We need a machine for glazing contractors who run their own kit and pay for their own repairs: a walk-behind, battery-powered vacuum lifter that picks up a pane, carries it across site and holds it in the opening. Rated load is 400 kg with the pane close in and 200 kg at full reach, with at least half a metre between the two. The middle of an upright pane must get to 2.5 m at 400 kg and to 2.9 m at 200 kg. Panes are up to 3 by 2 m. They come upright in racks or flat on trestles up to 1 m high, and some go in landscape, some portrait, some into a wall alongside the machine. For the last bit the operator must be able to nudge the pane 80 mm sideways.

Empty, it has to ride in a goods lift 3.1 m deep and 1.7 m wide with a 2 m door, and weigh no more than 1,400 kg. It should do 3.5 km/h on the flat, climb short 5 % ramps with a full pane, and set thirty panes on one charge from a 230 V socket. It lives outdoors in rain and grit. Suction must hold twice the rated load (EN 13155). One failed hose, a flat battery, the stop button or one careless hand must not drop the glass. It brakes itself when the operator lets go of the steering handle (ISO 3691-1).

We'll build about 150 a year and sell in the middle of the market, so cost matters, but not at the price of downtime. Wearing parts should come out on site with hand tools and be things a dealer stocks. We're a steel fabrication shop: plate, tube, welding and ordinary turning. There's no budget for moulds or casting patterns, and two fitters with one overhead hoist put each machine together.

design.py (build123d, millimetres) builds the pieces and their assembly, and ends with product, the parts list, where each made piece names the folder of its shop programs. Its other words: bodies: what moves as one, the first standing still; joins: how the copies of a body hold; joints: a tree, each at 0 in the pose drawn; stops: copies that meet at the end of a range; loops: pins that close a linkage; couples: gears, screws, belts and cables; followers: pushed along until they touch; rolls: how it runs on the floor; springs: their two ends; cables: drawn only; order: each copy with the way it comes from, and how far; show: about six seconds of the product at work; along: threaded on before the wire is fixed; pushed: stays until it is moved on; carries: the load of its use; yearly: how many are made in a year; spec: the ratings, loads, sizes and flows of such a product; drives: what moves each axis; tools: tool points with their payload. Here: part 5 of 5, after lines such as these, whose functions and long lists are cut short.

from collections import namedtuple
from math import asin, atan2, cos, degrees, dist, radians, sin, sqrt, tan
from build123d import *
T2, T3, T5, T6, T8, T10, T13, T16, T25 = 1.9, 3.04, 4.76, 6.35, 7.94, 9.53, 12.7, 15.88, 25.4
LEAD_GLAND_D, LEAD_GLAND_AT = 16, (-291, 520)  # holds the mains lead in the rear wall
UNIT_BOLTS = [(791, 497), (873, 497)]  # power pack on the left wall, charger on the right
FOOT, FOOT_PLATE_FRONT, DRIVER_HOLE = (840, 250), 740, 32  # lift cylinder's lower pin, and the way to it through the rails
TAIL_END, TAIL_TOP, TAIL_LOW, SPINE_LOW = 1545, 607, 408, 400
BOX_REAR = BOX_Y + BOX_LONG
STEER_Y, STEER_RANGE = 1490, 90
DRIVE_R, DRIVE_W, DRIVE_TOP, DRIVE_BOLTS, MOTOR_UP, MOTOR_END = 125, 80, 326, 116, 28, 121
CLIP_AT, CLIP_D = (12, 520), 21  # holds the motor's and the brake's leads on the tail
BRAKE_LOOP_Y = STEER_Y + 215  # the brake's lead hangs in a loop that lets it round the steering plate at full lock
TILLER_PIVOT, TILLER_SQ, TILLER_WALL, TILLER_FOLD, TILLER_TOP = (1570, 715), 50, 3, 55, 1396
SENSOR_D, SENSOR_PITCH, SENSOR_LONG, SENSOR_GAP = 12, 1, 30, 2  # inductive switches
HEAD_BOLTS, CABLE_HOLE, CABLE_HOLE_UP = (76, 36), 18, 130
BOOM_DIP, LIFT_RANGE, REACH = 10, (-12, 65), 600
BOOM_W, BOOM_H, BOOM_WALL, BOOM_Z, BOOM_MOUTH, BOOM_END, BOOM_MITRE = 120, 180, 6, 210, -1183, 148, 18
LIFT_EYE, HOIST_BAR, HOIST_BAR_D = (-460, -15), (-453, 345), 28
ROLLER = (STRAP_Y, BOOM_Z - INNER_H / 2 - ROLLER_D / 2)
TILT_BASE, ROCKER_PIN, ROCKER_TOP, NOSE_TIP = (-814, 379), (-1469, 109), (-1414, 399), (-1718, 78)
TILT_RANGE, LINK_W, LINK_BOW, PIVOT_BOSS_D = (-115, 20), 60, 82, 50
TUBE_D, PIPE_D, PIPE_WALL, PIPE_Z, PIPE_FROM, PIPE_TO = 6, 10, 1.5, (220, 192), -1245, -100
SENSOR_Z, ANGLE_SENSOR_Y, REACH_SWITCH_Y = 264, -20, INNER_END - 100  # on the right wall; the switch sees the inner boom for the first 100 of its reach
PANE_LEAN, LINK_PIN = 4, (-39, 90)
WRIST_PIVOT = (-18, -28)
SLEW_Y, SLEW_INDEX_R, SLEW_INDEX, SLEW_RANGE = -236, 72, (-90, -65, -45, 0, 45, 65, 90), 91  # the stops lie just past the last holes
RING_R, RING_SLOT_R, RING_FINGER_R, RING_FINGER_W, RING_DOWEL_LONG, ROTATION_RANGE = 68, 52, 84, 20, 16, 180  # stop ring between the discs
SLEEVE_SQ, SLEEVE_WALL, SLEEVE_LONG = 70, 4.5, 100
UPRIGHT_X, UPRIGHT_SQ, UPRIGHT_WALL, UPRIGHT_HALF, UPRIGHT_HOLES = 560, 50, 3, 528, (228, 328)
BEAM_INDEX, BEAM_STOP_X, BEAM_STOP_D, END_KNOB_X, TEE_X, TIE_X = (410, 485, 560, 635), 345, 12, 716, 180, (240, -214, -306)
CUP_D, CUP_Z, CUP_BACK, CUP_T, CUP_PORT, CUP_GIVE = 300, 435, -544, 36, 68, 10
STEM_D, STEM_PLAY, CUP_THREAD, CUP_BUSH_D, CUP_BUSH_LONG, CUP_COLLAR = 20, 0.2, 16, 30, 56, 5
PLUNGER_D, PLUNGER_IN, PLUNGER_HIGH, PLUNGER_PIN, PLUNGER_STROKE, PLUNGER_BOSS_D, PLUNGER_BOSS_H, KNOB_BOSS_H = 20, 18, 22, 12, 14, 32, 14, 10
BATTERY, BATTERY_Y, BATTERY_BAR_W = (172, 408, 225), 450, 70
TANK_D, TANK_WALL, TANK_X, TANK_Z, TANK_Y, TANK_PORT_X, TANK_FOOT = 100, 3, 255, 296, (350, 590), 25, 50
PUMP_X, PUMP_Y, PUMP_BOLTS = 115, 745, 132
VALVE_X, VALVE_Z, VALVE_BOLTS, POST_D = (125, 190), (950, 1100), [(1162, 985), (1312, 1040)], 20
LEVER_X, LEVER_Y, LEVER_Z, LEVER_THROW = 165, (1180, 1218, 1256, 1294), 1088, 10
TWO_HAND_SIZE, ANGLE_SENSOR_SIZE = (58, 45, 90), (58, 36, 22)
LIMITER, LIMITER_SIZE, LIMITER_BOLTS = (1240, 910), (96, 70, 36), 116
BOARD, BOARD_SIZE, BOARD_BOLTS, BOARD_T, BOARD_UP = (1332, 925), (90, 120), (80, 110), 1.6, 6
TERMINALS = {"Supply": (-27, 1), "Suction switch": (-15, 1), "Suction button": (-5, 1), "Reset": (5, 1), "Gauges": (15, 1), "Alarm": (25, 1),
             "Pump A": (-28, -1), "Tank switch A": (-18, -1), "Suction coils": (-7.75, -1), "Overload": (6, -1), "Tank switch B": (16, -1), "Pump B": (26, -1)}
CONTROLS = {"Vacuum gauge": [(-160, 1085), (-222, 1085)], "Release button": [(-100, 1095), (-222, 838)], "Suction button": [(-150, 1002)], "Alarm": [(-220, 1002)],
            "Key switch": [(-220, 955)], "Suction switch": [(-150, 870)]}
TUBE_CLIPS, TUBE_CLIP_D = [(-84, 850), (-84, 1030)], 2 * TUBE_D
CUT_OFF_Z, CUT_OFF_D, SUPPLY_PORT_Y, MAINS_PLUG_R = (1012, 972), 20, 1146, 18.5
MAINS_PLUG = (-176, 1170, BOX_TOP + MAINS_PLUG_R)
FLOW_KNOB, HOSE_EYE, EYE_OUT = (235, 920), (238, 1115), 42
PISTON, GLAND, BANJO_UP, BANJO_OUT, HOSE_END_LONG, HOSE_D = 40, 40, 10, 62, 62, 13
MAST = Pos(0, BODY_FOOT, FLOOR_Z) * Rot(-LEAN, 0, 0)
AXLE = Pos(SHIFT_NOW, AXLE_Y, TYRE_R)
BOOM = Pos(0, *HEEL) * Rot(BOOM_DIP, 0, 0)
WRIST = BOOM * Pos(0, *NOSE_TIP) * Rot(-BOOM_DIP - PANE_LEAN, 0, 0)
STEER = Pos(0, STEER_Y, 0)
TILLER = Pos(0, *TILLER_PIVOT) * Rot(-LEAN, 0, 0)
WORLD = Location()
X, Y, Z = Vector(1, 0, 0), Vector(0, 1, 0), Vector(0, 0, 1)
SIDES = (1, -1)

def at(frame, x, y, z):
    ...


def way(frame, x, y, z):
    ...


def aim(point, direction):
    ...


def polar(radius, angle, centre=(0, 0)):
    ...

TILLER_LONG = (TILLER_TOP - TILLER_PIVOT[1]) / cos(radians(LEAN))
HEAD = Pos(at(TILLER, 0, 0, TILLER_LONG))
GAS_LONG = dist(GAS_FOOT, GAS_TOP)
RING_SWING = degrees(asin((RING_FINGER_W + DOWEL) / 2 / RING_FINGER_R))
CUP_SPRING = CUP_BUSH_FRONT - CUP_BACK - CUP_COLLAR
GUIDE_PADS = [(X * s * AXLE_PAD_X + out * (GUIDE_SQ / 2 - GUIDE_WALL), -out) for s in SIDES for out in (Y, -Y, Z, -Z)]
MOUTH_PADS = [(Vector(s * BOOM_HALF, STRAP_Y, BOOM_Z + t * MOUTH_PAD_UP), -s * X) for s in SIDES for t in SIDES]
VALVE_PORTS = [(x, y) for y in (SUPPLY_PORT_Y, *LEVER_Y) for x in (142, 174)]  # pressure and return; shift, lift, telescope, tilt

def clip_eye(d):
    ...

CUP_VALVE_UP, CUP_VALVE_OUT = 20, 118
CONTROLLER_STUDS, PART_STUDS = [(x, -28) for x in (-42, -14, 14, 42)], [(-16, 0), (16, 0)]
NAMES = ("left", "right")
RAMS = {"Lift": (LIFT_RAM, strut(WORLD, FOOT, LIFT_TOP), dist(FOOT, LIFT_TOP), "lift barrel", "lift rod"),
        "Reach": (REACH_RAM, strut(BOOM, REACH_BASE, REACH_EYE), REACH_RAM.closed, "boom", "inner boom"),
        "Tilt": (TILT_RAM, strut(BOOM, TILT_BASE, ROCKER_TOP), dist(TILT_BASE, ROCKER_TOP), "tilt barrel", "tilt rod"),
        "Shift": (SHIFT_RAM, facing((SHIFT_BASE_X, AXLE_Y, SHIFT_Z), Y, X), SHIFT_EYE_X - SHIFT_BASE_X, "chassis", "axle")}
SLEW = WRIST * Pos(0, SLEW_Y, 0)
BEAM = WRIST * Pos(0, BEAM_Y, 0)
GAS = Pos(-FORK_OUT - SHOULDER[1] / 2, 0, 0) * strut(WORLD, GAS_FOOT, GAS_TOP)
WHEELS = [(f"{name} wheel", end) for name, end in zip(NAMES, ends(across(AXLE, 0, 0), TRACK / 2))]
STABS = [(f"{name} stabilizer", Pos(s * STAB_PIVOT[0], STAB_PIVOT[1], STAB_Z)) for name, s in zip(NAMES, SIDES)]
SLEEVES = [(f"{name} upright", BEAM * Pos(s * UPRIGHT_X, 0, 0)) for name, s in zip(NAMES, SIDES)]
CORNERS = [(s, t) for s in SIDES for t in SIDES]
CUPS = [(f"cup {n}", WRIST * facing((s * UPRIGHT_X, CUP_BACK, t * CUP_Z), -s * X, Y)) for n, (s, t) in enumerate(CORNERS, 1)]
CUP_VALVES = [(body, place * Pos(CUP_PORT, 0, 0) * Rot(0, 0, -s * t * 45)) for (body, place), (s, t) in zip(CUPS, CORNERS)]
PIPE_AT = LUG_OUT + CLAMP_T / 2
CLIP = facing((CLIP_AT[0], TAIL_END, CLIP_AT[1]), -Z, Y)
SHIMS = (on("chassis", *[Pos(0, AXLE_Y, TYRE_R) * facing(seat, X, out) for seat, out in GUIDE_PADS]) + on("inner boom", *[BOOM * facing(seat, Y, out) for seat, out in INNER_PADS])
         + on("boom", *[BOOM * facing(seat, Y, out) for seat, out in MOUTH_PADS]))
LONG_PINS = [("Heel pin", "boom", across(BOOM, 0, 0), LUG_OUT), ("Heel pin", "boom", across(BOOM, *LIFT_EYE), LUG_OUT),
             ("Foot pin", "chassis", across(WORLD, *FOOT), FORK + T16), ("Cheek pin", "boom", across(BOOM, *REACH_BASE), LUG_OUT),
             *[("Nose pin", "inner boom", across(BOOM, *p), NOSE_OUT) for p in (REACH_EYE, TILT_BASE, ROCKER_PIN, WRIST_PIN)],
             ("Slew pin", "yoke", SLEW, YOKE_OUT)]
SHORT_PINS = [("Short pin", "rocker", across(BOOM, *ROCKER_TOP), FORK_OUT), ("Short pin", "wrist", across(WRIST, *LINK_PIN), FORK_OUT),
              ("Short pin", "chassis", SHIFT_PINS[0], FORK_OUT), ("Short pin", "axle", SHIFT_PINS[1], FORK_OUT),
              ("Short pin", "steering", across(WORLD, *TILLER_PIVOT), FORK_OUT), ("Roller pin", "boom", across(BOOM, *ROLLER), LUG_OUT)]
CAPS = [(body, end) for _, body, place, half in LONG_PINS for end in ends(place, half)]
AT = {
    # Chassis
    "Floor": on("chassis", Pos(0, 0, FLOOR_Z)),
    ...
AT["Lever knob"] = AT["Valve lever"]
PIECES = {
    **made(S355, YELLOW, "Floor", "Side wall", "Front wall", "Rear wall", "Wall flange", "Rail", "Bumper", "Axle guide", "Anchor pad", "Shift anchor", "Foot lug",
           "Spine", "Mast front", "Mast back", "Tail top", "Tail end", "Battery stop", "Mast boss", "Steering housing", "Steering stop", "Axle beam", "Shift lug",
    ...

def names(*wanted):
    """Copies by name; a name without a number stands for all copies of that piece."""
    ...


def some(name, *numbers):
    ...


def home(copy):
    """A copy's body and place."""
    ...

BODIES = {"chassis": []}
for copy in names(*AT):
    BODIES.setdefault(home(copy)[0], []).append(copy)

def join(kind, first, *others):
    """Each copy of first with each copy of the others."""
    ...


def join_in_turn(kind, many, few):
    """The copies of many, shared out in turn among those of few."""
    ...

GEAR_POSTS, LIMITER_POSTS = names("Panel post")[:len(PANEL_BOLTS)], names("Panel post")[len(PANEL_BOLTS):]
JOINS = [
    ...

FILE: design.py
    *join("press", "Hub bush", "Frame hub"),
    *join_in_turn("press", "Wheel bearing outer", "Rim"),
    *join("press", "Steering housing", "Steering bearing cup", "Lower bearing cup", "Upper seal", "Lower seal"),
    *join_in_turn("press", "Ring dowel", ["Fixed disc", "Index disc"]),
    *join("press", "Cross pin", "Steering stem", "Tiller hub"),
    *join("press", "Cap pin", "Spindle"),
    *join("press", "Axle guide", *names("Wear pad")[:len(GUIDE_PADS)]),
    *join("press", "Inner boom", *names("Wear pad")[len(GUIDE_PADS):]),
    *join_in_turn("press", "Mouth pad", "Mouth strap"),
    *join("clamp", "Pipe", "Pipe clamp"),
    *join("crimp", "Pipe-1", *some("Hose end", 1, 3)),
    *join("crimp", "Pipe-2", *some("Hose end", 2, 4)),
    *join_in_turn("glue", "Battery pad", ["Rail", "Battery stop", "Battery-1"]),
    *join("rests", "Mains plug", "Control box top"),
    *join("tie", "Beam half-1", "Cable tie-1"),
    *join("tie", "Beam half-2", *some("Cable tie", 2, 3)),
]


# ---- Joints
def hinge(name, fixed, moving, point, axis, **more):
    return {"name": name, "type": "hinge", "on": fixed, "moves": moving, "at": list(point), "axis": list(axis), **more}


def slide(name, fixed, moving, point, axis, **more):
    return {**hinge(name, fixed, moving, point, axis, **more), "type": "slide"}


def axis_of(copy):
    """The origin of a copy and its own z."""
    place = home(copy)[1]
    return place.position, way(place, 0, 0, 1)


def stops(joint, limits, *pairs):
    return [{"joint": joint, "at": limit, "between": pairs[n % len(pairs)]} for n, limit in enumerate(limits)]


def stroke(name):
    """What a cylinder has left to go in and out."""
    ram, _, long, _, _ = RAMS[name]
    return [ram.closed - long, ram.closed + ram.stroke - long]


UPRIGHT_RANGE = [BEAM_STOP_X + (BEAM_STOP_D + SLEEVE_LONG) / 2 - UPRIGHT_X, END_KNOB_X - 5 - SLEEVE_LONG / 2 - UPRIGHT_X]
STAB_SWING = (168, 153)  # each until it meets its tyre
LOCKS = [("slew lock", "yoke", "Slew plunger"), ("rotation lock", "yoke", "Plunger"), ("left lock", "left upright", "Plunger"), ("right lock", "right upright", "Plunger")]
LOCK_PAIRS = [[f"{piece} pin-{max(n, 1)}", f"{piece}-{max(n, 1)}"] for n, (_, _, piece) in enumerate(LOCKS)]

JOINTS = [
    slide("side shift", "chassis", "axle", AXLE.position, X, range=stroke("Shift")),
    *[hinge(body, "axle", body, place.position, X) for body, place in WHEELS],
    hinge("steering", "chassis", "steering", at(STEER, 0, 0, TAIL_LOW), Z, range=[-STEER_RANGE, STEER_RANGE], holds_by="hand"),
    hinge("travel", "steering", "drive wheel", at(STEER, 0, 0, DRIVE_R), X),
    hinge("tiller", "steering", "tiller", TILLER.position, -X, range=[0, TILLER_FOLD], holds_by=["Gas spring tube-1", "Gas spring rod-1"]),
    hinge("gas spring swing", "steering", "gas tube", GAS.position, X),
    slide("gas spring stroke", "gas tube", "gas rod", *axis_of("Gas spring tube-1")),
    hinge("lift", "chassis", "boom", BOOM.position, -X, range=list(LIFT_RANGE)),
    hinge("lift cylinder swing", "chassis", "lift barrel", (0, *FOOT), X),
    slide("lift cylinder stroke", "lift barrel", "lift rod", *axis_of("Lift barrel-1")),
    slide("telescope", "boom", "inner boom", at(BOOM, 0, BOOM_MOUTH, BOOM_Z), way(BOOM, 0, -1, 0), range=stroke("Reach")),
    hinge("roller", "boom", "roller", at(BOOM, 0, *ROLLER), X),
    hinge("tilt", "inner boom", "wrist", at(WRIST, 0, *WRIST_PIVOT), -X, range=list(TILT_RANGE)),
    hinge("rocker", "inner boom", "rocker", at(BOOM, 0, *ROCKER_PIN), X),
    hinge("link", "rocker", "link", at(BOOM, 0, *ROCKER_TOP), X),
    hinge("tilt cylinder swing", "inner boom", "tilt barrel", at(BOOM, 0, *TILT_BASE), X),
    slide("tilt cylinder stroke", "tilt barrel", "tilt rod", *axis_of("Tilt barrel-1")),
    hinge("slew", "wrist", "yoke", SLEW.position, way(WRIST, 0, 0, 1), range=[-SLEW_RANGE, SLEW_RANGE], after={"slew lock": PLUNGER_STROKE}, holds_by=["Slew plunger pin-1", "Index tongue-1"]),
    hinge("rotation", "yoke", "frame", BEAM.position, way(WRIST, 0, -1, 0), range=[-ROTATION_RANGE, ROTATION_RANGE], after={"rotation lock": PLUNGER_STROKE},
          holds_by=["Plunger pin-1", "Index disc-1"]),
    hinge("stop ring", "yoke", "stop ring", home("Stop ring-1")[1].position, way(WRIST, 0, -1, 0), range=[-RING_SWING, RING_SWING]),
    # The star knob under each sleeve is slackened first, and takes up the play afterwards; it is no joint here
    *[slide(body, "frame", body, place.position, s * X, range=UPRIGHT_RANGE, after={f"{name} lock": PLUNGER_STROKE}, holds_by=[f"Plunger pin-{n + 1}", f"Beam half-{n}"])
      for n, (name, s, (body, place)) in enumerate(zip(NAMES, SIDES, SLEEVES), 1)],
    *[slide(name, fixed, name, *axis_of(pair[0]), range=[0, PLUNGER_STROKE], holds_by=pair) for (name, fixed, _), pair in zip(LOCKS, LOCK_PAIRS)],
    *[slide(body, SLEEVES[n // 2][0], body, place.position, way(place, 0, 0, 1), range=[0, CUP_GIVE]) for n, (body, place) in enumerate(CUPS)],
    # The drop pin is pulled first. To turn the arm over, the thumb nut is spun off and the bolt drawn by hand; that and the caster's swivel are no joints here
    *[hinge(body, "chassis", body, place.position, -s * Z, range=[0, swing], holds_by=[f"Drop pin-{n}", f"Stabilizer arm-{n}"])
      for n, (s, swing, (body, place)) in enumerate(zip(SIDES, STAB_SWING, STABS), 1)],
    *[slide(body, "chassis", body, place.position, Z, range=[0, 95], loose=True) for body, place in AT["Drop pin"]],
    *[hinge(body, arm, body, place.position, way(place, 0, 0, 1)) for (arm, _), (body, place) in zip(STABS, AT["Caster wheel"])],
    *[hinge(body, "chassis", body, place.position, Y, range=[-LEVER_THROW, LEVER_THROW], holds_by=[f"Valve lever-{n}", "Valve bank-1"]) for n, (body, place) in enumerate(AT["Valve lever"], 1)],
]
STOPS = [
    *stops("side shift", stroke("Shift"), ["Shift rod-1", "Shift barrel-1"]),
    *stops("telescope", stroke("Reach"), ["Reach rod-1", "Reach barrel-1"]),
    *stops("steering", (-STEER_RANGE, STEER_RANGE), ["Steering peg-1", "Steering stop-1"]),
    *stops("slew", (-SLEW_RANGE, SLEW_RANGE), ["Slew peg-1", "Lower tongue-1"]),
    *stops("rotation", (-ROTATION_RANGE, ROTATION_RANGE), ["Stop ring-1", "Ring dowel-1"]),
    *stops("stop ring", (-RING_SWING, RING_SWING), ["Stop ring-1", "Ring dowel-1"]),
    *stops("tiller", (0, TILLER_FOLD), ["Tiller arm-1", "Stop bar-1"], ["Tiller arm-1", "Stop bar-2"]),
    *[stop for (name, _, _), pair in zip(LOCKS, LOCK_PAIRS) for stop in stops(name, (0, PLUNGER_STROKE), pair)],
    *[stop for n, (body, _) in enumerate(SLEEVES, 1) for stop in stops(body, UPRIGHT_RANGE, [f"Sleeve-{n}", f"Beam stop-{n}"], [f"Sleeve-{n}", f"Star knob-{n + 2}"])],
    *[stop for n in range(1, 5) for stop in stops(f"cup {n}", (0, CUP_GIVE), [f"Small cap-{n + 2 * len(SHORT_PINS)}", f"Cup bush-{n}"], [f"Cup stem-{n}", f"Cup bush-{n}"])],
    *[stop for n in range(1, 5) for stop in stops(f"lever {n}", (-LEVER_THROW, LEVER_THROW), [f"Valve lever-{n}", "Valve bank-1"])],
]
LOOPS = [{"between": bodies, "at": list(point), "axis": list(X)} for bodies, point in (
    (["lift rod", "boom"], at(BOOM, 0, *LIFT_EYE)), (["link", "wrist"], at(WRIST, 0, *LINK_PIN)), (["tilt rod", "rocker"], at(BOOM, 0, *ROCKER_TOP)),
    (["gas rod", "tiller"], at(GAS, 0, 0, GAS_LONG)))]

# A cylinder's brake is its load-holding valve. Cylinders are rated at 160 bar and peak at the relief valve's 180; lift is rated at 120 bar
# and peaks at its port relief's 130. Lift acts on 455 mm and tilt pulls on over 124 mm; these arms change with the pose
# Load chart: 400 kg retracted and 200 kg at full reach. The load limiter holds it by two curves of cylinder pressure over the boom's angle, and trips
# at 110 % of the load: one for the first 100 of reach, and one for the rest. With the boom more than 10 degrees above level it allows only creep speed, and no more
# lifting, reaching or travel once the machine leans by 1 degree. A pane is carried beside the machine low, retracted and at the 65 degree hole, where
# it clears the tyre; the 90 degree hole is for setting a pane ahead of the tyres or above the hood. A slewed pane is raised with the stabilizers down
DRIVES = [
    {"joint": "lift", "by": ["Lift barrel-1", "Lift rod-1"], "rated": 17000, "peak": 18400, "speed": 4, "brake": True},
    {"joint": "telescope", "by": ["Reach barrel-1", "Reach rod-1"], "rated": 31400, "peak": 35300, "speed": 50, "brake": True},
    {"joint": "tilt", "by": ["Tilt barrel-1", "Tilt rod-1"], "rated": 4750, "peak": 5350, "speed": 10, "brake": True},
    {"joint": "side shift", "by": ["Shift barrel-1", "Shift rod-1"], "rated": 14000, "peak": 15800, "speed": 20, "brake": True},
    {"joint": "travel", "by": ["Drive motor-1", "Drive wheel-1"], "rated": 120, "peak": 380, "speed": 510, "brake": True},
]


# ---- Order of assembly
def put(what, source=None, travel=150, **more):
    """One step; source is the way it comes from."""
    step = {"put": names(*what) if isinstance(what, list) else names(what), **more}
    return [step if source is None else {**step, "from": list(source), "travel": travel}]


def each(what, travel=60, sign=1):
    """One step a copy, each along its own axis."""
    return [step for copy in (names(*what) if isinstance(what, list) else names(what)) for step in put(copy, sign * axis_of(copy)[1], travel)]


def sides(name, travel=150):
    return put(f"{name}-1", X, travel) + put(f"{name}-2", -X, travel)


def group(name, *steps):
    return [{"group": name, "steps": [step for part in steps for step in part]}]


def path(*moves):
    return [list(move) for move in moves]


def capped(pins, number, cap, screw):
    """A pin goes in from its own +z end, and takes a cap and a screw at each end."""
    piece, _, _, half = pins[number - 1]
    copy = f"{piece}-{sum(p[0] == piece for p in pins[:number])}"
    return each(copy, 2 * half + 10) + each(some(cap, 2 * number - 1, 2 * number), 20) + each(some(screw, 2 * number - 1, 2 * number), 25)


def long_pin(number):
    return capped(LONG_PINS, number, "Pin cap", "Pin screw")


def short_pin(number):
    return capped(SHORT_PINS, number, "Small cap", "Sunk screw")


def cylinder(name, source, travel):
    return put([f"{name} barrel", f"{name} rod", f"{name} eye"], source, travel)


def padded(first, last):
    """Shims and pads by the shims' numbers."""
    return [copy for n in range(first, last) for copy in (names("Pad shim")[n], names("Wear pad", "Mouth pad")[n])]


def bearing(inner, outer, number, source):
    return put([f"{inner}-{number}", f"{outer}-{number}"], source, 40)


BOOM_UP, BOOM_FORE, WRIST_UP, WRIST_FORE = way(BOOM, 0, 0, 1), way(BOOM, 0, -1, 0), way(WRIST, 0, 0, 1), way(WRIST, 0, -1, 0)
MAST_REAR = way(MAST, 0, 1, 0)
CHASSIS_STEPS = [
    *put("Floor"), *put("Rear wall", MAST_REAR), *put("Wall flange", -MAST_REAR),
    *group("foot bracket", put("Foot plate"), put("Foot lug", Z)), *put("@foot bracket", -Y), *put("Rail", -Y, 1100), *put("Front wall", Z, 300), *put("Axle guide", X, 400),
    *put("Battery stop", Z), *put("Anchor pad", Z), *put("Shift anchor", Z), *put("Bumper", -Y), *sides("Side wall"), *put("Wall rib", Z),
    *group("mast", put("Spine-2"), put(["Mast front", "Mast back"], X), put(["Tail top", "Tail end"], X), put("Spine-1", X), put("Mast boss", X),
           put("Tail floor", -Z, 20), each("Ballast rod")),
    *put("@mast", MAST_REAR, 300), *each("Heel bush", 50, -1), *put("Wall grommet", MAST_REAR, 20), *put("Front grommet", -Y, 20), *each(["Lead gland", "Grease nipple-2"], 15),
]
AXLE_STEPS = [
    *[step for copy in padded(0, len(GUIDE_PADS)) for point, out in [axis_of(copy)] for step in put(copy, path=path(out * 8, X * point.X))],
    *group("axle", put("Axle beam"), *[group(f"stub {n}", put(f"Axle end-{n}"), each(f"Stub axle-{n}", 30)) + put(f"@stub {n}", s * X, 30) for n, s in enumerate(SIDES, 1)],
           put("Shift lug-1", -Y), put("Shift lug-2", Y)),
    *put("@axle", X, 750),
    *cylinder("Shift", Z, 150), *put("Shift spacer", Z), *short_pin(3), *short_pin(4), *each(some("Banjo", 7, 8), 30),
    *[step for n, s in enumerate(SIDES, 1) for step in (
        *group(f"wheel {n}", put([f"Tyre-{n}", f"Rim-{n}"]), bearing("Wheel bearing inner", "Wheel bearing outer", 2 * n - 1, -s * X),
               put(f"Wheel spacer-{n}", s * X, 100), bearing("Wheel bearing inner", "Wheel bearing outer", 2 * n, s * X)),
        *put(f"@wheel {n}", s * X), *each([f"Wheel washer-{n}", f"Wheel nut-{n}"]))],
]
STEERING_STEPS = [
    *group("steering head", put("Steering housing"), put("Housing flange", -Z, 60), put("Steering stop", -Z, 30),
           each(["Lower bearing cup", "Steering bearing cup", "Lower bearing cone", "Lower seal"], 45, -1)),
    *put("@steering head", -Z, 250), *each(["Housing bolt", "Grease nipple-1"], 30), *put("Tail cover", Z, 20), *each("Tail screw", 15),
    *group("drive", put("Steering plate"), put("Steering stem", Z), put("Steering peg", Z), put(["Drive motor", "Drive brake", "Drive wheel"], -Z), each("Drive bolt", 40)),
    *put("@drive", -Z, 340), *put("Steering bearing cone", Z, 110), *put("Upper seal", Z, 90), *put("Seal sleeve", Z, 90), *put("Steering nut", Z, 80),
    *each(["Cable clip", "Clip screw"], 20),
    *group("tiller bracket", put("Tiller hub"), put("Tiller base", Z), put("Tiller cheek", Z), put("Stop bar", Z)), *put("@tiller bracket", Z, 70), *each("Cross pin", 70),
    *group("tiller", put("Tiller arm"), put("Tiller boss", X), each("Spring post"), put("Head flange", Z), each(some("Bush", 7, 8), 40, -1), each("Tiller grommet", 15),
           put(["Tiller head", "Tiller grip", "Throttle", "Belly button"], Z), each("Head screw", 25)),
    *put("@tiller", way(TILLER, 0, 0, 1)), *short_pin(5), *put(["Gas spring tube", "Gas spring rod"], -X), *each(["Shoulder screw", "Tiller switch"], 40),
]
BALLAST_STEPS = [
    *[step for n, copy in enumerate(names("Inner ballast plate", "Ballast plate")) for step in put(copy, SIDES[n % 2] * X, 300)],
    *each([*names("Pin cap")[len(CAPS):], "Ballast screw"], 45),
    *[step for n, s in enumerate(SIDES, 1) for step in (
        *group(f"clevis {n}", put(f"Clevis plate-{n}"), put(some("Clevis ear", 2 * n - 1, 2 * n), s * X)), *put(f"@clevis {n}", s * X, 60),
        *each(some("Clevis bolt", *range(4 * n - 3, 4 * n + 1)), 30),
        *group(f"stabilizer {n}", put(f"Stabilizer arm-{n}"), put(f"Stabilizer boss-{n}", -Y), put(f"Caster plate-{n}", Z), put([f"Caster fork-{n}", f"Caster wheel-{n}"], Z),
               *[each(some(part, *range(4 * n - 3, 4 * n + 1)), 18) for part in ("Caster washer", "Caster bolt")]),
        *put(f"@stabilizer {n}", s * X), *each([f"Pivot bolt-{n}", f"Pivot nut-{n}", f"Drop pin-{n}"], 110))],
]
BODY_STEPS = [
    *cylinder("Lift", Z, 600), *long_pin(3), *each(some("Banjo", 1, 2), 30),
    *[step for n in (1, 2) for step in (
        *group(f"tank {n}", put(f"Tank shell-{n}"), put(f"Tank end-{2 * n - 1}", Y), put(f"Tank end-{2 * n}", -Y),
               each([f"{part}-{n}" for part in ("Release valve", "Vacuum filter", "Check valve", "Vacuum switch", "Gauge port", "Tank plug")], 20)),
        *put(f"@tank {n}", Z, 650))],
    *each("Tank bolt", 20), *put("Vacuum pump", Z, 650), *each(["Pump screw", "Pressure transducer"], 16), *put("Power pack", Z, 650), *put("Charger", Z, 400),
    *each(["Unit washer", "Unit bolt"], 30), *each(["Earth terminal", "Earth washer", "Earth screw"], 16), *each(names("Battery pad")[:4], 20), *put("Battery-1", Z, 500), *each("Battery pad-5", 20), *put("Battery-2", Z, 500),
    *put("Battery bar", Z), *each("Battery screw", 100), *each(["Main fuse", "Service fuse", "Fuse screw"], 20),
    *group("valve box", put("Valve box"), each(["Valve post", *LIMITER_POSTS]), each(names("Lid nut")[:6], 15), put("Box floor-1", -Z), put("Valve box top", Z), each(["Flow valve", "Hose eye"]),
           each(["Panel nut-2", "Eye nut"], 50)),
    *put("@valve box", X), *put("Box grommet-1", -Z, 20), *each(names("Box bolt")[:4], 20), *each(["Load limiter", "Limiter screw"], 20),
    *put(["Valve bank", "Valve lever", "Lever knob"], X, 200), *each("Valve bolt", 90), *each("Cut-off valve", 30),
    *group("control box", put("Control box"), each(GEAR_POSTS), each(names("Lid nut")[6:], 15), each(["Tube clip", "Tube clip screw", "Tube clip nut"], 15),
           put("Box floor-2", -Z), put("Control box top", Z)), *put("@control box", -X),
    *put("Box grommet-2", -Z, 20), *each(names("Box bolt")[4:], 20),
    *group("gear", put("Gear panel"), each(["Traction controller", "Main contactor", "Control fuse", "Two-hand relay", "Part screw", "Board spacer", "Relay board", "Board screw"], 20)),
    *put("@gear", -X, 250), *each("Panel screw", 20), *put("Isolator", path=path(-Z * 45, -X * 200)), *each(["Panel nut-1", "Stop button"], 40),
    *each([*CONTROLS, "Charge meter"], 45), *each(names("Panel nut")[2:], 42),
]
BOOM_STEPS = [
    *group("boom",
           put("Outer boom"), each("Boom end"), put("Lug saddle", BOOM_UP), sides("Heel cheek"), sides("Lift lug"), put("Hoist bar", BOOM_UP), sides("Mouth strap"),
           put("Mouth bridge", BOOM_UP), each(padded(len(SHIMS) - len(MOUTH_PADS), len(SHIMS)), 20),
           group("inner boom", put("Inner boom"), sides("Nose plate"), put("Inner boom end", -BOOM_FORE), each(padded(len(GUIDE_PADS), len(SHIMS) - len(MOUTH_PADS)), 20)),
           put("@inner boom", BOOM_FORE, 1250),
           group("roller", put("Roller"), each(some("Bush", 5, 6), 40, -1)), put("@roller", way(BOOM, 0, 1, -1), 200), short_pin(6),
           cylinder("Reach", -BOOM_UP, 250), long_pin(4), long_pin(5), cylinder("Tilt", BOOM_UP, 150), long_pin(6),
           group("rocker", put("Pivot boss-1"), sides("Rocker"), each(some("Bush", 1, 2), 40, -1)), put("@rocker", BOOM_FORE, 400), long_pin(7),
           *[group(f"link {n}", put(f"Tilt link-{n}"), put(some("Link bush", 2 * n - 1, 2 * n), X, 30)) for n in (1, 2)], put(["@link 1", "@link 2"], BOOM_UP, 350), short_pin(1),
           group("wrist", put("Wrist plate-2"), put("Pivot boss-2", X), put("Wrist web", X), put("Lower tongue", WRIST_FORE), put("Wrist plate-1", X), put("Index tongue", WRIST_FORE),
                 put("Slew boss", WRIST_UP), each([*some("Bush", 3, 4), "Slew bush"], 40, -1)),
           put("@wrist", WRIST_FORE, 250), long_pin(8), put("Link spacer", WRIST_UP), short_pin(2), each(some("Banjo", 3, 4, 5, 6), 30)),
    *put("@boom", Z, 300), *long_pin(1), *put("Lift spacer", BOOM_FORE, 200), *long_pin(2),
    *put("Pipe clamp", X, 50), *put("Tube clamp", -X, 50), *put(some("Clamp cover", 1, 2), X, 20), *put(some("Clamp cover", 3, 4), -X, 20),
    *put("Pipe", BOOM_FORE, 1200), *each("Clamp screw", 45), *each(["Hose end", "Angle sensor", "Sensor screw", "Reach switch"], 20),
]
FRAME_STEPS = [
    *group("yoke", put("Fixed disc"), put("Spindle", WRIST_FORE), put(["Yoke top", "Yoke bottom"], -WRIST_FORE), put("Slew peg", -WRIST_UP, 40), each(["Cap pin", "Ring dowel-1"], 15)),
    *put("@yoke", WRIST_FORE, 250), *long_pin(9), *put("Stop ring", WRIST_FORE, 100),
    *put(["Slew plunger", "Slew plunger pin"], WRIST_UP, 50),
    *group("beam", put("Index disc"), put("Frame hub", WRIST_FORE), sides("Beam half"), each("Beam stop", 20), put("Knob boss-3", X, 60), put("Knob boss-4", -X, 60),
           each("Hub bush", 60, -1), each("Ring dowel-2", 15)),
    *put("@beam", WRIST_FORE), *each(["Spindle cap", "Spindle screw", "Vacuum tee", "Tee screw"], 40), *put(["Plunger-1", "Plunger pin-1"], -WRIST_FORE, 40), *put("Cable tie", in_place="tied"),
    *[step for n, s in enumerate(SIDES, 1) for step in (
        *group(f"upright {n}", put(f"Sleeve-{n}"), each([f"Plunger boss-{n}", f"Knob boss-{n}"]), put(f"Upright-{n}", WRIST_FORE), each(some("Cup bush", 2 * n - 1, 2 * n), 70)),
        *put(f"@upright {n}", s * X, 260), *put([f"Plunger-{n + 1}", f"Plunger pin-{n + 1}"], WRIST_UP, 50))],
    *each("Star knob", 30),
    *[step for n in range(1, 5) for step in (
        *group(f"cup {n}", put([f"Cup plate-{n}", f"Cup seal-{n}"]), each([f"Cup valve-{n}", f"Cup stem-{n}", f"Cup spring-{n}"], 100)), *put(f"@cup {n}", WRIST_FORE, 110),
        *each([f"{part}-{n + 2 * len(SHORT_PINS)}" for part in ("Small cap", "Sunk screw")], 25))],
]
COVER_STEPS = [
    *group("nose cover", put("Nose cover"), sides("Nose cheek")), *put("@nose cover", Z, 260),
    *group("hood", put("Hood top"), put("Hood bevel left", X), put("Hood bevel right", -X), sides("Hood skirt"), put("Hood front", -Y)),
    *put("@hood", path=path(Z * 110, -Y * 350, X * 900)),
    *each(["Cover screw", "Nose washer", "Nose screw"], 16), *sides("Box lid", 30), *each("Lid screw", 12), *put("Mains plug", Z, 20),
    *put("Cup cover", in_place="opened"),
]

# ---- Hoses, tubes and cables
def via(body, frame, *points):
    return [(body, at(frame, *point)) for point in points]


def fixed(*points):
    return via("chassis", WORLD, *points)


def port(copy, mouth, outward, straight):
    """A fitting's mouth, and the first corner in line with it."""
    body, place = home(copy)
    return via(body, place, mouth, Vector(mouth) + outward * straight)


def rounded(corners, bend):
    """Points and headings along corners, each taken in a bend of that radius, or as wide as the neighbours let it be."""
    legs = [b - a for (_, a), (_, b) in zip(corners, corners[1:])]
    sharp = [0] + [tan(radians(a.get_angle(b)) / 2) for a, b in zip(legs, legs[1:])] + [0]
    room = [leg.length / max(a + b, 1e-6) for leg, a, b in zip(legs, sharp, sharp[1:])]
    points = [(*corners[0], legs[0])]
    for n, (body, corner) in enumerate(corners[1:-1], 1):
        back = sharp[n] * min(bend, room[n - 1], room[n])
        points += [(body, corner - legs[n - 1].normalized() * back, legs[n - 1]), (body, corner + legs[n].normalized() * back, legs[n])]
    points.append((*corners[-1], legs[-1]))
    return [point for point, before in zip(points, [None] + points) if not before or (point[1] - before[1]).length > 1]


def coil(start, end, turns):
    """A recoil tube between two (body, point); at each end it opens out from its axis."""
    axis, steps = end[1] - start[1], 4 * turns
    frame = aim(start[1], axis)

    def opened(k):
        return sin(radians(90 * min(1, k / COIL_RAMP, (steps - k) / COIL_RAMP)))

    def spot(k):
        lead = COIL_LEAD * (sin(radians(90 * min(1, k / COIL_RAMP))) + 1 - sin(radians(90 * min(1, (steps - k) / COIL_RAMP))))
        return at(frame, *polar(COIL_R * opened(k) ** 2, 90 * k), lead + (axis.length - 2 * COIL_LEAD) * k / steps)

    return [((start, end)[2 * k > steps][0], spot(k), spot(k + 0.01) - spot(k - 0.01)) for k in range(1, steps)]


def cable(d, finish, *stretches, bend=None):
    """stretches: lists of corners; a number between two of them is a coil of so many turns."""
    runs, points = [list(run) for run in stretches[::2]], []
    for before, after in zip(runs, runs[1:]):
        step = (after[0][1] - before[-1][1]).normalized() * 10
        before.append((before[-1][0], before[-1][1] + step))
        after.insert(0, (after[0][0], after[0][1] - step))
    for n, run in enumerate(runs):
        points += (coil(runs[n - 1][-1], run[0], stretches[2 * n - 1]) if n else []) + rounded(run, bend or 5 * d)
    return {"d": d, "finish": finish, "through": [[body, [round(v, 1) for v in point], [round(v, 3) for v in heading.normalized()]] for body, point, heading in points]}


def hose(*corners):
    return cable(HOSE_D, "black rubber", [corner for run in corners for corner in run], bend=400)


def wire(d, *corners, finish="black rubber"):
    return cable(d, finish, [corner for run in corners for corner in run])


def banjo_port(number, straight=50):
    return port(f"Banjo-{number}", (BANJO_OUT, 0, BANJO_UP), X, straight)


def pipe_port(number, straight):
    return port(f"Hose end-{number}", (0, 0, HOSE_END_LONG), Z, straight)


def to_body(number):
    """From a valve port down and forward through the rear wall; the rearmost port runs lowest."""
    (x, y), z = VALVE_PORTS[number], 687 - 17 * (number // 2)
    return fixed((x, y, VALVE_Z[0] - 40), (x, y, z), (x, 1030, z))


def to_boom(number, low, x, y, top):
    """From a valve port in a loop under the box, then up close behind it, ahead of the tiller at full lock."""
    start = VALVE_PORTS[number]
    return fixed((*start, VALVE_Z[0] - 40), (*start, low), (x, y, low), (x, y, top))


def lane(number, y, top):
    """One of the ways from the control box down through its floor, and forward through the rear wall."""
    x, z = -122 - 14 * (number % 8), 682 - 22 * (number // 8)
    return fixed((x, y, top), (x, y, z), (x, 1010 - 16 * (number // 8), z))


def stud(copy, spot, high, straight):
    return port(copy, (*spot, high + 10), Z, straight)


def post(number, side, straight):
    return port(f"Battery-{number}", (side * 50, BATTERY[1] / 2 - 30, BATTERY[2] + 16), Z, straight)


def terminal(name, straight=15):
    x, side = TERMINALS[name]
    return port("Relay board-1", (x, side * BOARD_SIZE[1] / 2, 7), side * Y, straight)


def behind(copy, deep, straight=16, off=0):
    return port(copy, (off, 0, -deep), -Z, straight)


def limiter(along, up=-20):
    return port("Load limiter-1", (along, up, LIMITER_SIZE[2]), Z, 15)


def two_hand(up, across, straight):
    return port("Two-hand relay-1", (up, across, TWO_HAND_SIZE[2]), Z, straight)


def cut_off_plug(number, across):
    return port(f"Cut-off valve-{number}", (across, -30, 29), -Y, 16)


def lead_loop(out):
    """One turn of the mains lead round the stop button and down before the control box; out is how far it lies outside the first."""
    return fixed((-85 + out, 1285 + out, 1140), (-80 + out, 1165, 1170), (-28 + out, 1125, 1150), (-22 + out, 1112 - out, 1040), (-70, 1090 - out, 950 - out),
                 (-210, 1088 - out, 935 - out), (-262 - out, 1088 - out, 1020), (-225 - out, 1080 - out, 1090), (-185 - out, 1082 - out, 1155))


def cup_tube(number, turns, *start):
    s, t = CORNERS[number - 1]
    run = [corner for part in start for corner in part] + via("frame", BEAM, (s * 334 + 12, 42, t * 6), (s * 350 + 12, 44, t * 18))
    return cable(TUBE_D, CLEAR_TUBE, run, turns, port(f"Cup valve-{number}", (CUP_VALVE_OUT, 0, CUP_VALVE_UP), X, 10)[::-1])


def vacuum_line(number, start):
    """From a tank's filter up through the clips on the control box, ahead of the tiller, through the boom's right clamps and in two coils to its tee."""
    x, z, t = -PIPE_AT, PIPE_Z[number - 1], SIDES[number - 1]
    across_clip, off_clip = clip_eye(TUBE_CLIP_D)
    up = (TUBE_CLIPS[0][0] + across_clip + t * TUBE_D / 2, BOX_REAR + off_clip)
    mast = (port(f"Vacuum filter-{number}", (0, 0, 52), Z, 24) + start + fixed((-108 + 6 * t, 1020, 650), (-108 + 6 * t, 1130, 650), (up[0], 1300, 650), (*up, 760), (*up, 1120), (x + 6 * t, 1470 + 8 * t, 1170))
            + via("boom", BOOM, (x + 6 * t, 190 + 15 * t, 0), (x, 190 + 15 * t, z), (x, PIPE_FROM, z), (x - 12, PIPE_FROM - 50, z + 14 * t)))
    nose = via("inner boom", BOOM, (x - 14, -1590, 120 + 30 * t), (x - 14, -1650, 75 + 30 * t), (x - 20, -1720, 35 + 30 * t))
    return cable(TUBE_D, CLEAR_TUBE, mast, 8, nose, 8, port(f"Vacuum tee-{number}", (-6, 22, 6), Y, 30)[::-1], bend=140)


def drive_lead(d, start, across_clip, off_clip, *end):
    """From the controller over the ballast, through the clip on the tail, and in a loop that gives the steering its slack."""
    u, v = (a + b for a, b in zip(clip_eye(CLIP_D), (across_clip, off_clip)))
    x, y = CLIP_AT[0] - u, TAIL_END + v
    over = fixed((x - 185, 1232, 770), (x - 215, 1232 + v, TAIL_TOP + v), (x - 190, y - 60, TAIL_TOP + v), (x - 60, y + 12, TAIL_TOP + v), (x, y, 585))
    run = [start, over, via("chassis", CLIP, (-30, u, v), (45, u, v)), *end]
    return cable(d, "black rubber", [corner for part in run for corner in part], bend=60)


EYE_Y = BOX_REAR + EYE_OUT
COIL_R, COIL_LEAD, COIL_RAMP, CLEAR_TUBE, RED = 25, 50, 3, "white plastic", "red rubber"
PACK_PORTS = [fixed((100, y, UNIT_BOLTS[0][1]), (165, y, UNIT_BOLTS[0][1])) for y in (862, 802)]
HOSES = [  # SAE 100R17, DN6, 210 bar, which bends to R50
    hose(to_body(0), fixed((100, 950, 690), (95, 880, 600)), PACK_PORTS[0]),  # pressure
    hose(to_body(1), fixed((135, 900, 705), (105, 810, 660)), PACK_PORTS[1]),  # return
    *[hose(to_body(2 + n), fixed((120 + 30 * n, 950, 640), (66 + 2 * n, 900, 600 + 20 * n), (66 + 2 * n, 700, 580 + 20 * n),
                                 (20 - 40 * n, 380, 420), (20 - 40 * n, 190, 402)), banjo_port(8 - n)[::-1]) for n in (0, 1)],
    hose(to_body(4), fixed((135, 960, 640), (128, 920, 560)), via("lift barrel", WORLD, (125, 800, 550)), banjo_port(1, 130)[::-1]),
    hose(to_body(5), fixed((168, 950, 640), (150, 940, 370), (70, 790, 370)), via("lift barrel", WORLD, (0, 790, 560)), banjo_port(2, 200)[::-1]),
    hose(to_boom(6, 715, 142, 1418, 1130), via("boom", BOOM, (116, 190, 60), (116, 130, 250), (124, -130, 250), (132, -215, 200)), banjo_port(3, 50)[::-1]),
    hose(to_boom(7, 700, 192, 1425, 960), fixed((HOSE_EYE[0], EYE_Y, 1050), (HOSE_EYE[0], EYE_Y, 1200)),
         via("boom", BOOM, (200, 120, 40), (150, -20, 165), (140, -270, 130), (45, -370, 32), (45, -560, 30), (45, -700, -45)), banjo_port(4, 130)[::-1]),
    hose(to_boom(8, 745, 96, 1412, 1130), via("boom", BOOM, (94, 150, 60)), pipe_port(2, 170)[::-1]),
    hose(to_boom(9, 725, 168, 1412, 1130), fixed((132, 1490, 1200)), via("boom", BOOM, (94, 222, 70)), pipe_port(1, 230)[::-1]),
    hose(pipe_port(3, 60), via("boom", BOOM, (100, -1440, 140)), via("inner boom", BOOM, (100, -1590, 150), (100, -1580, 340), (108, -1080, 410), (135, -985, 440)), banjo_port(5, 60)[::-1]),
    hose(pipe_port(4, 60), via("boom", BOOM, (84, -1470, 120)), via("inner boom", BOOM, (118, -1690, 105), (118, -1680, 320), (124, -1260, 345), (148, -1100, 380)), banjo_port(6, 77)[::-1]),
    *[wire(8, behind("Flow valve-1", 45, BOX_REAR - 45 - y, x - FLOW_KNOB[0]), fixed((x, y, CUT_OFF_Z[1]), (VALVE_X[1], y, CUT_OFF_Z[1])))
      for s in SIDES for x, y in [(FLOW_KNOB[0] + 5 * s, LEVER_Y[2] - 7 * s)]],  # speed bypass
]
TUBES = [
    *[cable(TUBE_D, CLEAR_TUBE, port(f"Vacuum pump-{n}", (0, -22, 118), Z, 105) + fixed((s * (TANK_X - TANK_PORT_X), 700, 372)) + port(f"Check valve-{n}", (0, 0, 46), Z, 50)[::-1])
      for n, s in enumerate(SIDES, 1)],
    vacuum_line(1, fixed((280, 726, 500), (-60, 726, 530), (-90, 900, 650))),
    vacuum_line(2, fixed((-280, 726, 380), (-110, 860, 600))),
    cup_tube(1, 8, port("Vacuum tee-2", (-22, -6, 6), -X, 30), via("frame", BEAM, (-70, -6, -43), (150, -6, -43), (185, 40, -43), (215, 38, 12))),
    cup_tube(2, 8, port("Vacuum tee-1", (22, -6, 6), X, 21), via("frame", BEAM, (-137, 42, 36), (-137, 42, -43), (-100, 8, -43), (130, 8, -43), (160, 42, -43), (200, 38, -12))),
    cup_tube(3, 8, port("Vacuum tee-1", (-22, -6, 6), -X, 30), via("frame", BEAM, (-250, 40, 38), (-275, 38, 8))),
    cup_tube(4, 8, port("Vacuum tee-2", (22, -6, 6), X, 30), via("frame", BEAM, (-250, 40, -38), (-275, 38, -8))),
    *[wire(4, behind(f"Vacuum gauge-{n}", 18, 50), fixed((-206 - 14 * (n - 1), 1300, 1010)), lane(5 + n, 1300, 930),
           fixed((-150 - 14 * n, 940, 570), (-120, 720, 480), (s * 230, 690, 420)), port(f"Gauge port-{n}", (0, 0, 22), Z, 50)[::-1], finish=CLEAR_TUBE) for n, s in enumerate(SIDES, 1)],
]
# Rails. Two 12 V 120 Ah batteries in series give 24 V; both rails that leave them are fused on the battery bar.
#   Power, 200 A, 25 mm2: main fuse, emergency isolator, main contactor; then traction controller (150 A peak) or power pack (120 A), never both,
#   because the valve bank's pump switch inhibits travel.
#   Control, 10 A, behind the isolator: control fuse, key switch, the controller's logic, charge meter, pump switch, load limiter with its sensors and
#   cut-off valves (3.8 A), and the two-hand relay with the release coils.
#   Service, 20 A, 2.5 mm2, not through the isolator, so that a stop never drops the pane: the charger and the relay board, on which each
#   vacuum pump has a fuse of its own, and the valves and the alarm a third.
#   Mains, 230 V, three cores, only while charging: plug and charger, whose earth goes to a screw of its own on the right rail. While it is on the mains
#   the charger opens its contact in the controller's charger input, and the machine can't travel, EN 1175.
# The controller feeds the drive motor (two 25 mm2 leads), its brake and the main contactor's coil. It reads the tiller head (throttle, belly switch),
# the key, and the tiller switch, which cuts the drive and drops the brake with the tiller up or right down, ISO 3691-1.
# The pump switch pulls the power pack's start contactor, and has the load limiter open the cut-off valves. The limiter reads both sides of the lift
# cylinder, the boom's angle and sideways lean, and the reach switch. In overload it sounds the alarm and keeps raising, reaching out and tilting up
# shut, and lowering and tilting down too until the boom is retracted; retracting always goes on. A broken lead counts as overload, or as full reach.
# Its creep and stop contacts go to the controller.
# The tank switches run the vacuum pumps through K1 and K2. The suction button throws both impulse valves to the tanks and latches K3. While K3 is
# latched the pumps run whatever the suction switch says, the gauges, which read the cups' side of the valves, sound the alarm short of -60 kPa, and a
# loss of supply sounds the board's own buzzer from its cell.
# Only the two-hand relay releases: with the key on and the stop button up, both buttons pressed within 0.5 s, and both let go since the last time.
# Each release coil has a contact and a cable of its own, so no one fault vents both circuits; the third contact resets K3.
# The stop button opens the isolator: travel and hydraulics stop and the brake falls in. No axis has an encoder.
# A cable to a pump, valve, switch or lamp holds all its cores
ISOLATOR_IN, ISOLATOR_OUT = (-16, -16, -T3 - 80), (-16, 16, -T3 - 80)
TILLER_LEAD = fixed((-220, 1210, 770), (-90, 1370, 735), (-50, 1440, 770))

POWER = [
    wire(10, post(1, -1, 36), post(2, 1, 36)[::-1]),
    wire(10, post(1, 1, 75), stud("Main fuse-1", PART_STUDS[1], 24, 50)[::-1], finish=RED),
    wire(10, port("Isolator-1", ISOLATOR_IN, -Z, 40), fixed((-178, 1180, 940)), lane(4, 1180, 860), fixed((-150, 930, 620), (-60, 690, 500)),
         stud("Main fuse-1", PART_STUDS[0], 24, 40)[::-1], finish=RED),
    wire(10, port("Isolator-1", ISOLATOR_OUT, -Z, 48), fixed((-200, 1250, 995)), stud("Main contactor-1", PART_STUDS[1], 58, 124)[::-1], finish=RED),
    wire(10, stud("Main contactor-1", PART_STUDS[0], 58, 50), stud("Traction controller-1", CONTROLLER_STUDS[0], 45, 62)[::-1], finish=RED),
    wire(10, stud("Main contactor-1", PART_STUDS[0], 58, 93), lane(15, 1288, 900),
         fixed((-170, 950, 600), (60, 985, 560), (205, 1000, 580), (205, 930, 725), (178, 832, 725), (178, 832, 660)), finish=RED),
    wire(10, stud("Traction controller-1", CONTROLLER_STUDS[3], 45, 36), lane(3, 1160, 830)[1:], fixed((-139, 900, 560)), post(2, -1, 70)[::-1]),
    wire(10, post(2, -1, 34), fixed((0, 690, 425), (256, 700, 500), (256, 720, 600), (256, 775, 600))),
    *[drive_lead(10, stud("Traction controller-1", CONTROLLER_STUDS[1 + n], 45, 72 + 12 * n), 5.1 * s, -1.5, fixed((-60 - 20 * s, 1685, 360)),
                 via("steering", STEER, (-64 - 6 * s, 140, 290), (-64 - 6 * s, 100, DRIVE_R + 55), (-64 - 6 * s, 28, DRIVE_R + 55))) for n, s in enumerate(SIDES)],
    drive_lead(5, port("Traction controller-1", (0, 30, 45), Z, 76), 0, 7, fixed((-15, BRAKE_LOOP_Y, 440), (45, BRAKE_LOOP_Y, 370)),
               via("steering", STEER, (100, 104, 345), (128, 92, 290), (MOTOR_END + 12, 40, 225), (MOTOR_END + 12, 20, DRIVE_R + MOTOR_UP + 48))),  # brake
    wire(8, port("Traction controller-1", (20, 30, 45), Z, 104), TILLER_LEAD,
         via("tiller", TILLER, (0, -65, CABLE_HOLE_UP), (0, -20, CABLE_HOLE_UP), (0, 10, CABLE_HOLE_UP), (0, 0, TILLER_LONG - 40)), via("tiller", HEAD, (0, 0, T6))),
    wire(4, port("Traction controller-1", (34, 30, 45), Z, 92), [(body, point - Z * 9) for body, point in TILLER_LEAD[:2]], fixed((0, 1410, 715)),
         via("steering", WORLD, (52, STEER_Y - 30, 715), (52, STEER_Y + 50, 760)), port("Tiller switch-1", (-SENSOR_D / 2, 0, 9), -X, 30)[::-1]),
]
SIGNALS = [
    wire(4, stud("Main fuse-1", PART_STUDS[1], 24, 20), stud("Service fuse-1", PART_STUDS[1], 24, 20)[::-1], finish=RED),
    wire(4, fixed((-285, 735, 490), (-285, 690, 490), (-60, 600, 425), (60, 432, 432)), stud("Service fuse-1", PART_STUDS[0], 24, 17)[::-1], finish=RED),  # charger
    wire(4, fixed((-285, 735, 450), (-285, 690, 450), (-200, 650, 430)), post(2, -1, 40)[::-1]),
    wire(4, fixed((-285, 880, 420), (-285, 880, 340)), port("Earth terminal-1", (0, 20, 3), Y, 50)[::-1], finish="green plastic"),
    wire(4, terminal("Supply", 17), fixed((-122, 1340, 1002)), lane(0, 1340, 850), fixed((-105, 930, 570), (-30, 700, 470), (90, 500, 500)),
         stud("Service fuse-1", PART_STUDS[0], 24, 60)[::-1], finish=RED),
    wire(4, stud("Traction controller-1", CONTROLLER_STUDS[3], 45, 14), fixed((-140, 1270, 1000)), terminal("Supply")[::-1]),
    wire(3, port("Isolator-1", ISOLATOR_OUT, -Z, 59), stud("Control fuse-1", PART_STUDS[0], 24, 32)[:1], finish=RED),
    wire(3, stud("Control fuse-1", PART_STUDS[1], 24, 90), behind("Key switch-1", 40, 40, 5)[::-1], finish=RED),
    *[wire(5, terminal(f"Pump {name}", 20), lane(8 + n, 1298, 800), fixed((-122 - 14 * n, 960, 420), (s * PUMP_X, 930, 250)), port(f"Vacuum pump-{n}", (0, 56, 38), Y, 60)[::-1])
      for n, s, name in ((1, 1, "A"), (2, -1, "B"))],
    *[wire(5, terminal(f"Tank switch {name}", 20), lane(10 + n, 1284, 800), fixed((-150 - 14 * n, 930, 540), (-140, 720, 455), (s * 280, 600, 440), (s * 280, 255, 400)),
           port(f"Vacuum switch-{n}", (0, 0, 58), Z, 30)[::-1])
      for n, s, name in ((1, 1, "A"), (2, -1, "B"))],
    *[wire(5, terminal("Suction coils", 20), lane(12 + n, 1311, 800), fixed((-178 - 14 * n, 920, 510), (-100, 700, 440)), port(f"Release valve-{n}", (0, 56, 26), Y, 80)[::-1])
      for n in (1, 2)],
    *[wire(4, two_hand(-36 + 14 * n, 16, 14 * n), fixed((-163 - 14 * n, 1150, 990)), lane(n, 1150, 850), fixed((-122 - 14 * n, 900, 660), (-150, 730, 550 + 10 * n)),
           port(f"Release valve-{n}", (0, 56, 38), Y, 150)[::-1]) for n in (1, 2)],
    wire(4, behind("Release button-1", 40, 30), port("Two-hand relay-1", (20, TWO_HAND_SIZE[1] / 2, 27), Y, 40)[::-1]),
    wire(4, behind("Release button-2", 40, 22), fixed((-246, 1320, 870), (-246, 1250, 1010)), two_hand(0, -14, 83)[::-1]),
    wire(4, behind("Key switch-1", 40, 22, -8), fixed((-238, 1330, 1030), (-238, 1240, 1075)), two_hand(20, -4, 75)[::-1], finish=RED),
    wire(3, terminal("Reset", 17), fixed((-92, 1270, 1003)), port("Two-hand relay-1", (-20, TWO_HAND_SIZE[1] / 2, 19), Y, 30)[::-1]),
    wire(4, terminal("Suction switch"), fixed((-128, 1340, 1000)), behind("Suction switch-1", 40, 20)[::-1]),
    wire(4, terminal("Suction button"), fixed((-120, 1337, 1000)), behind("Suction button-1", 40, 20)[::-1]),
    wire(4, terminal("Alarm"), fixed((-125, 1307, 1000)), behind("Alarm-1", 40, 48)[::-1]),
    *[wire(3, terminal("Gauges"), fixed((-165 - 8 * n, 1317, 1000)), behind(f"Vacuum gauge-{n}", 18, 36, -6)[::-1]) for n in (1, 2)],
    wire(4, behind("Key switch-1", 40, 40, -5), port("Traction controller-1", (-30, 30, 45), Z, 40)[::-1]),
    wire(4, behind("Charge meter-1", 30, 160), port("Traction controller-1", (-48, 8, 45), Z, 30)[::-1]),
    wire(4, port("Main contactor-1", (0, -25, 30), -Y, 20), fixed((-140, 1270, 965)), port("Traction controller-1", (-50, 36, 45), Z, 26)[::-1]),
    # The pump switch has its supply from the key, and goes to the start contactor, the controller's inhibit input and the load limiter
    wire(5, fixed((182, 1318, VALVE_Z[0]), (182, 1318, 880), (222, 1250, 850), (222, 1200, 680), (222, 960, 680), (178, 900, 630), (178, 855, 630))),
    wire(5, fixed((132, 1318, VALVE_Z[0]), (132, 1335, 785), (80, 1345, 785), (-200, 1345, 785), (-200, 1330, 860)), behind("Key switch-1", 40, 30)[::-1]),
    wire(4, fixed((150, 1318, VALVE_Z[0]), (150, 1350, 775), (80, 1355, 775), (-190, 1355, 775), (-190, 1270, 860)), port("Traction controller-1", (-48, -8, 45), Z, 40)[::-1]),
    wire(4, fixed((VALVE_X[0], 1275, 975), (92, 1275, 975), (92, 1275, LIMITER[1] + LIMITER_SIZE[1] / 2))),
    # The load limiter: its supply from the key with its creep and stop contacts, the alarm, the valves of each output side by side, and the sensors
    wire(5, limiter(25), fixed((119, 1265, 797), (119, 1335, 797), (-170, 1335, 797), (-170, 1335, 860)), port("Traction controller-1", (-34, 0, 45), Z, 52)[::-1]),
    wire(4, limiter(34), fixed((119, 1274, 805), (119, 1326, 805), (-122, 1326, 805), (-122, 1326, 851)), terminal("Overload", 14)[::-1]),
    wire(4, cut_off_plug(1, 4), fixed((219, 1188, 1058), (219, 1188, 930), (192, 1196, 930)), limiter(-44, 20)[::-1]),
    wire(4, cut_off_plug(4, -4), fixed((195, 1237, 926)), limiter(-3, 16)[::-1]),
    *[wire(4, cut_off_plug(a, 4 * s), cut_off_plug(b, -4 * s)[::-1]) for a, b, s in ((1, 2, -1), (2, 3, -1), (4, 5, 1))],
    wire(4, limiter(-35), fixed((119, 1205, 662), (119, 1020, 662), (-40, 985, 520), (-160, 935, 400), (-160, 842, 340)), port("Pressure transducer-1", (0, 0, 58), Z, 50)[::-1]),
    wire(4, limiter(-25), fixed((119, 1215, 650), (119, 1020, 650), (168, 985, 500), (172, 900, 335)), port("Pressure transducer-2", (0, 0, 58), Z, 60)[::-1]),
    wire(4, port("Reach switch-1", (SENSOR_D / 2, 0, 15), X, 20), port("Angle sensor-1", (-ANGLE_SENSOR_SIZE[0] / 2, 0, 15), -X, 20)[::-1]),
    cable(5, "black rubber", port("Angle sensor-1", (ANGLE_SENSOR_SIZE[0] / 2, 0, 15), X, 20) + via("boom", BOOM, (-75, 220, SENSOR_Z), (-75, 220, 0))
          + fixed((-72, 1480, 1170), (-55, 1404, 1120), (-55, 1404, 764), (119, 1368, 764), (119, 1252, 780)) + limiter(12)[::-1], bend=140),
    wire(4, port("Traction controller-1", (40, 16, 45), Z, 74), lane(5, 1167, 830)[1:], fixed((-192, 950, 640), (-270, 860, 640), (-270, 860, 570))),  # from the charger
    # The mains lead is held by its gland, and hangs on the stop button
    cable(9, "black rubber", fixed((LEAD_GLAND_AT[0], 895, 570)) + via("chassis", MAST, *[(LEAD_GLAND_AT[0], y, LEAD_GLAND_AT[1]) for y in (-175, -20, 28, 75)])
          + fixed((-274, 1230, 780), (-274, 1300, 1000), (-274, 1300, 1100), (-274, 1300, 1160), (-190, 1300, 1148)) + lead_loop(0) + fixed((-180, 1288, 1165)) + lead_loop(10) + fixed((-225, *MAINS_PLUG[1:]), MAINS_PLUG), bend=200),
]
CABLES = HOSES + TUBES + POWER + SIGNALS


def levers(shift=0, lift=0, reach=0, tilt=0):
    return {f"lever {n}": way_over * LEVER_THROW for n, way_over in enumerate((shift, lift, reach, tilt), 1)}


product = {
    "name": "Four-cup glazing robot, 400 kg",
    "yearly": 150,
    "pieces": PIECES,
    "bodies": BODIES,
    "joins": JOINS,
    "joints": JOINTS,
    "stops": STOPS,
    "loops": LOOPS,
    "couples": [{"follows": "roller", "drive": "telescope", "between": ["Roller-1", "Inner boom-1"], "friction": True}],
    "followers": [{"joint": "stop ring", "between": ["Stop ring-1", "Ring dowel-2"], "pushed": True}],
    "springs": [{"copy": f"Cup spring-{n + 1}", "from": [body, list(at(place, 0, 0, CUP_COLLAR))], "to": [SLEEVES[n // 2][0], list(at(place, 0, 0, CUP_COLLAR + CUP_SPRING))]}
                for n, (body, place) in enumerate(CUPS)],
    "rolls": {"along": [0, -1, 0], "wheels": [["left wheel", "Tyre-1"], ["right wheel", "Tyre-2"], ["travel", "Drive wheel-1"]], "driven_by": "travel"},
    "drives": DRIVES,
    "tools": [{"on": "Frame hub-1", "at": list(at(WRIST, 0, CUP_BACK - CUP_T, 0)), "payload_kg": 400}],
    "carries": [{"on": names("Cup plate"), "newtons": 3920}],
    "cables": CABLES,
    "order": CHASSIS_STEPS + AXLE_STEPS + STEERING_STEPS + BALLAST_STEPS + BODY_STEPS + BOOM_STEPS + FRAME_STEPS + COVER_STEPS,
    "show": [
        {"move": {"tiller": 40, "travel": 140}, "seconds": 0.9},
        {"move": levers(lift=1, tilt=-1), "seconds": 0.2},
        {"move": {"lift": 42, "tilt": -46}, "seconds": 1.3},
        {"move": {**levers(shift=1, reach=1), "rotation lock": PLUNGER_STROKE, "slew lock": PLUNGER_STROKE}, "seconds": 0.2},
        {"move": {"telescope": 450, "side shift": 70, "rotation": 90, "slew": 35}, "seconds": 1.4},
        {"move": levers(shift=-1, reach=-1), "seconds": 0.2},
        {"move": {"telescope": 0, "side shift": 0, "rotation": 0, "slew": 0}, "seconds": 1.1},
        {"move": {**levers(lift=-1, tilt=1), "rotation lock": 0, "slew lock": 0}, "seconds": 0.2},
        {"move": {"lift": 0, "tilt": 0, "steering": 70}, "seconds": 1.1},
        {"move": {**levers(), "steering": 0, "tiller": 0}, "seconds": 0.5},
    ],
    "spec": {"grams": 1220000, "volts": 24, "watts": 3500,
             "work": [{"drive": joint, "by": "fluid", "out": joint, "travel": high - low, "newtons": load, "rated": 1000 * drive["peak"]}
                      for joint, (low, high), load, drive in (("lift", LIFT_RANGE, 15100000, DRIVES[0]), ("tilt", TILT_RANGE, 2500000, DRIVES[2]))],
             "flows": [{"of": "air", "bar": 0.85, "in": list(at(CUPS[0][1], CUP_PORT, 0, -20)), "out": list(at(CUP_VALVES[0][1], CUP_VALVE_OUT - 2, 0, CUP_VALVE_UP)), "bore": 4},
                       {"of": "oil", "bar": 180, "in": list(at(home("Hose end-1")[1], 0, 0, 58)), "out": list(at(home("Hose end-3")[1], 0, 0, 58)), "bore": 6}]},
}
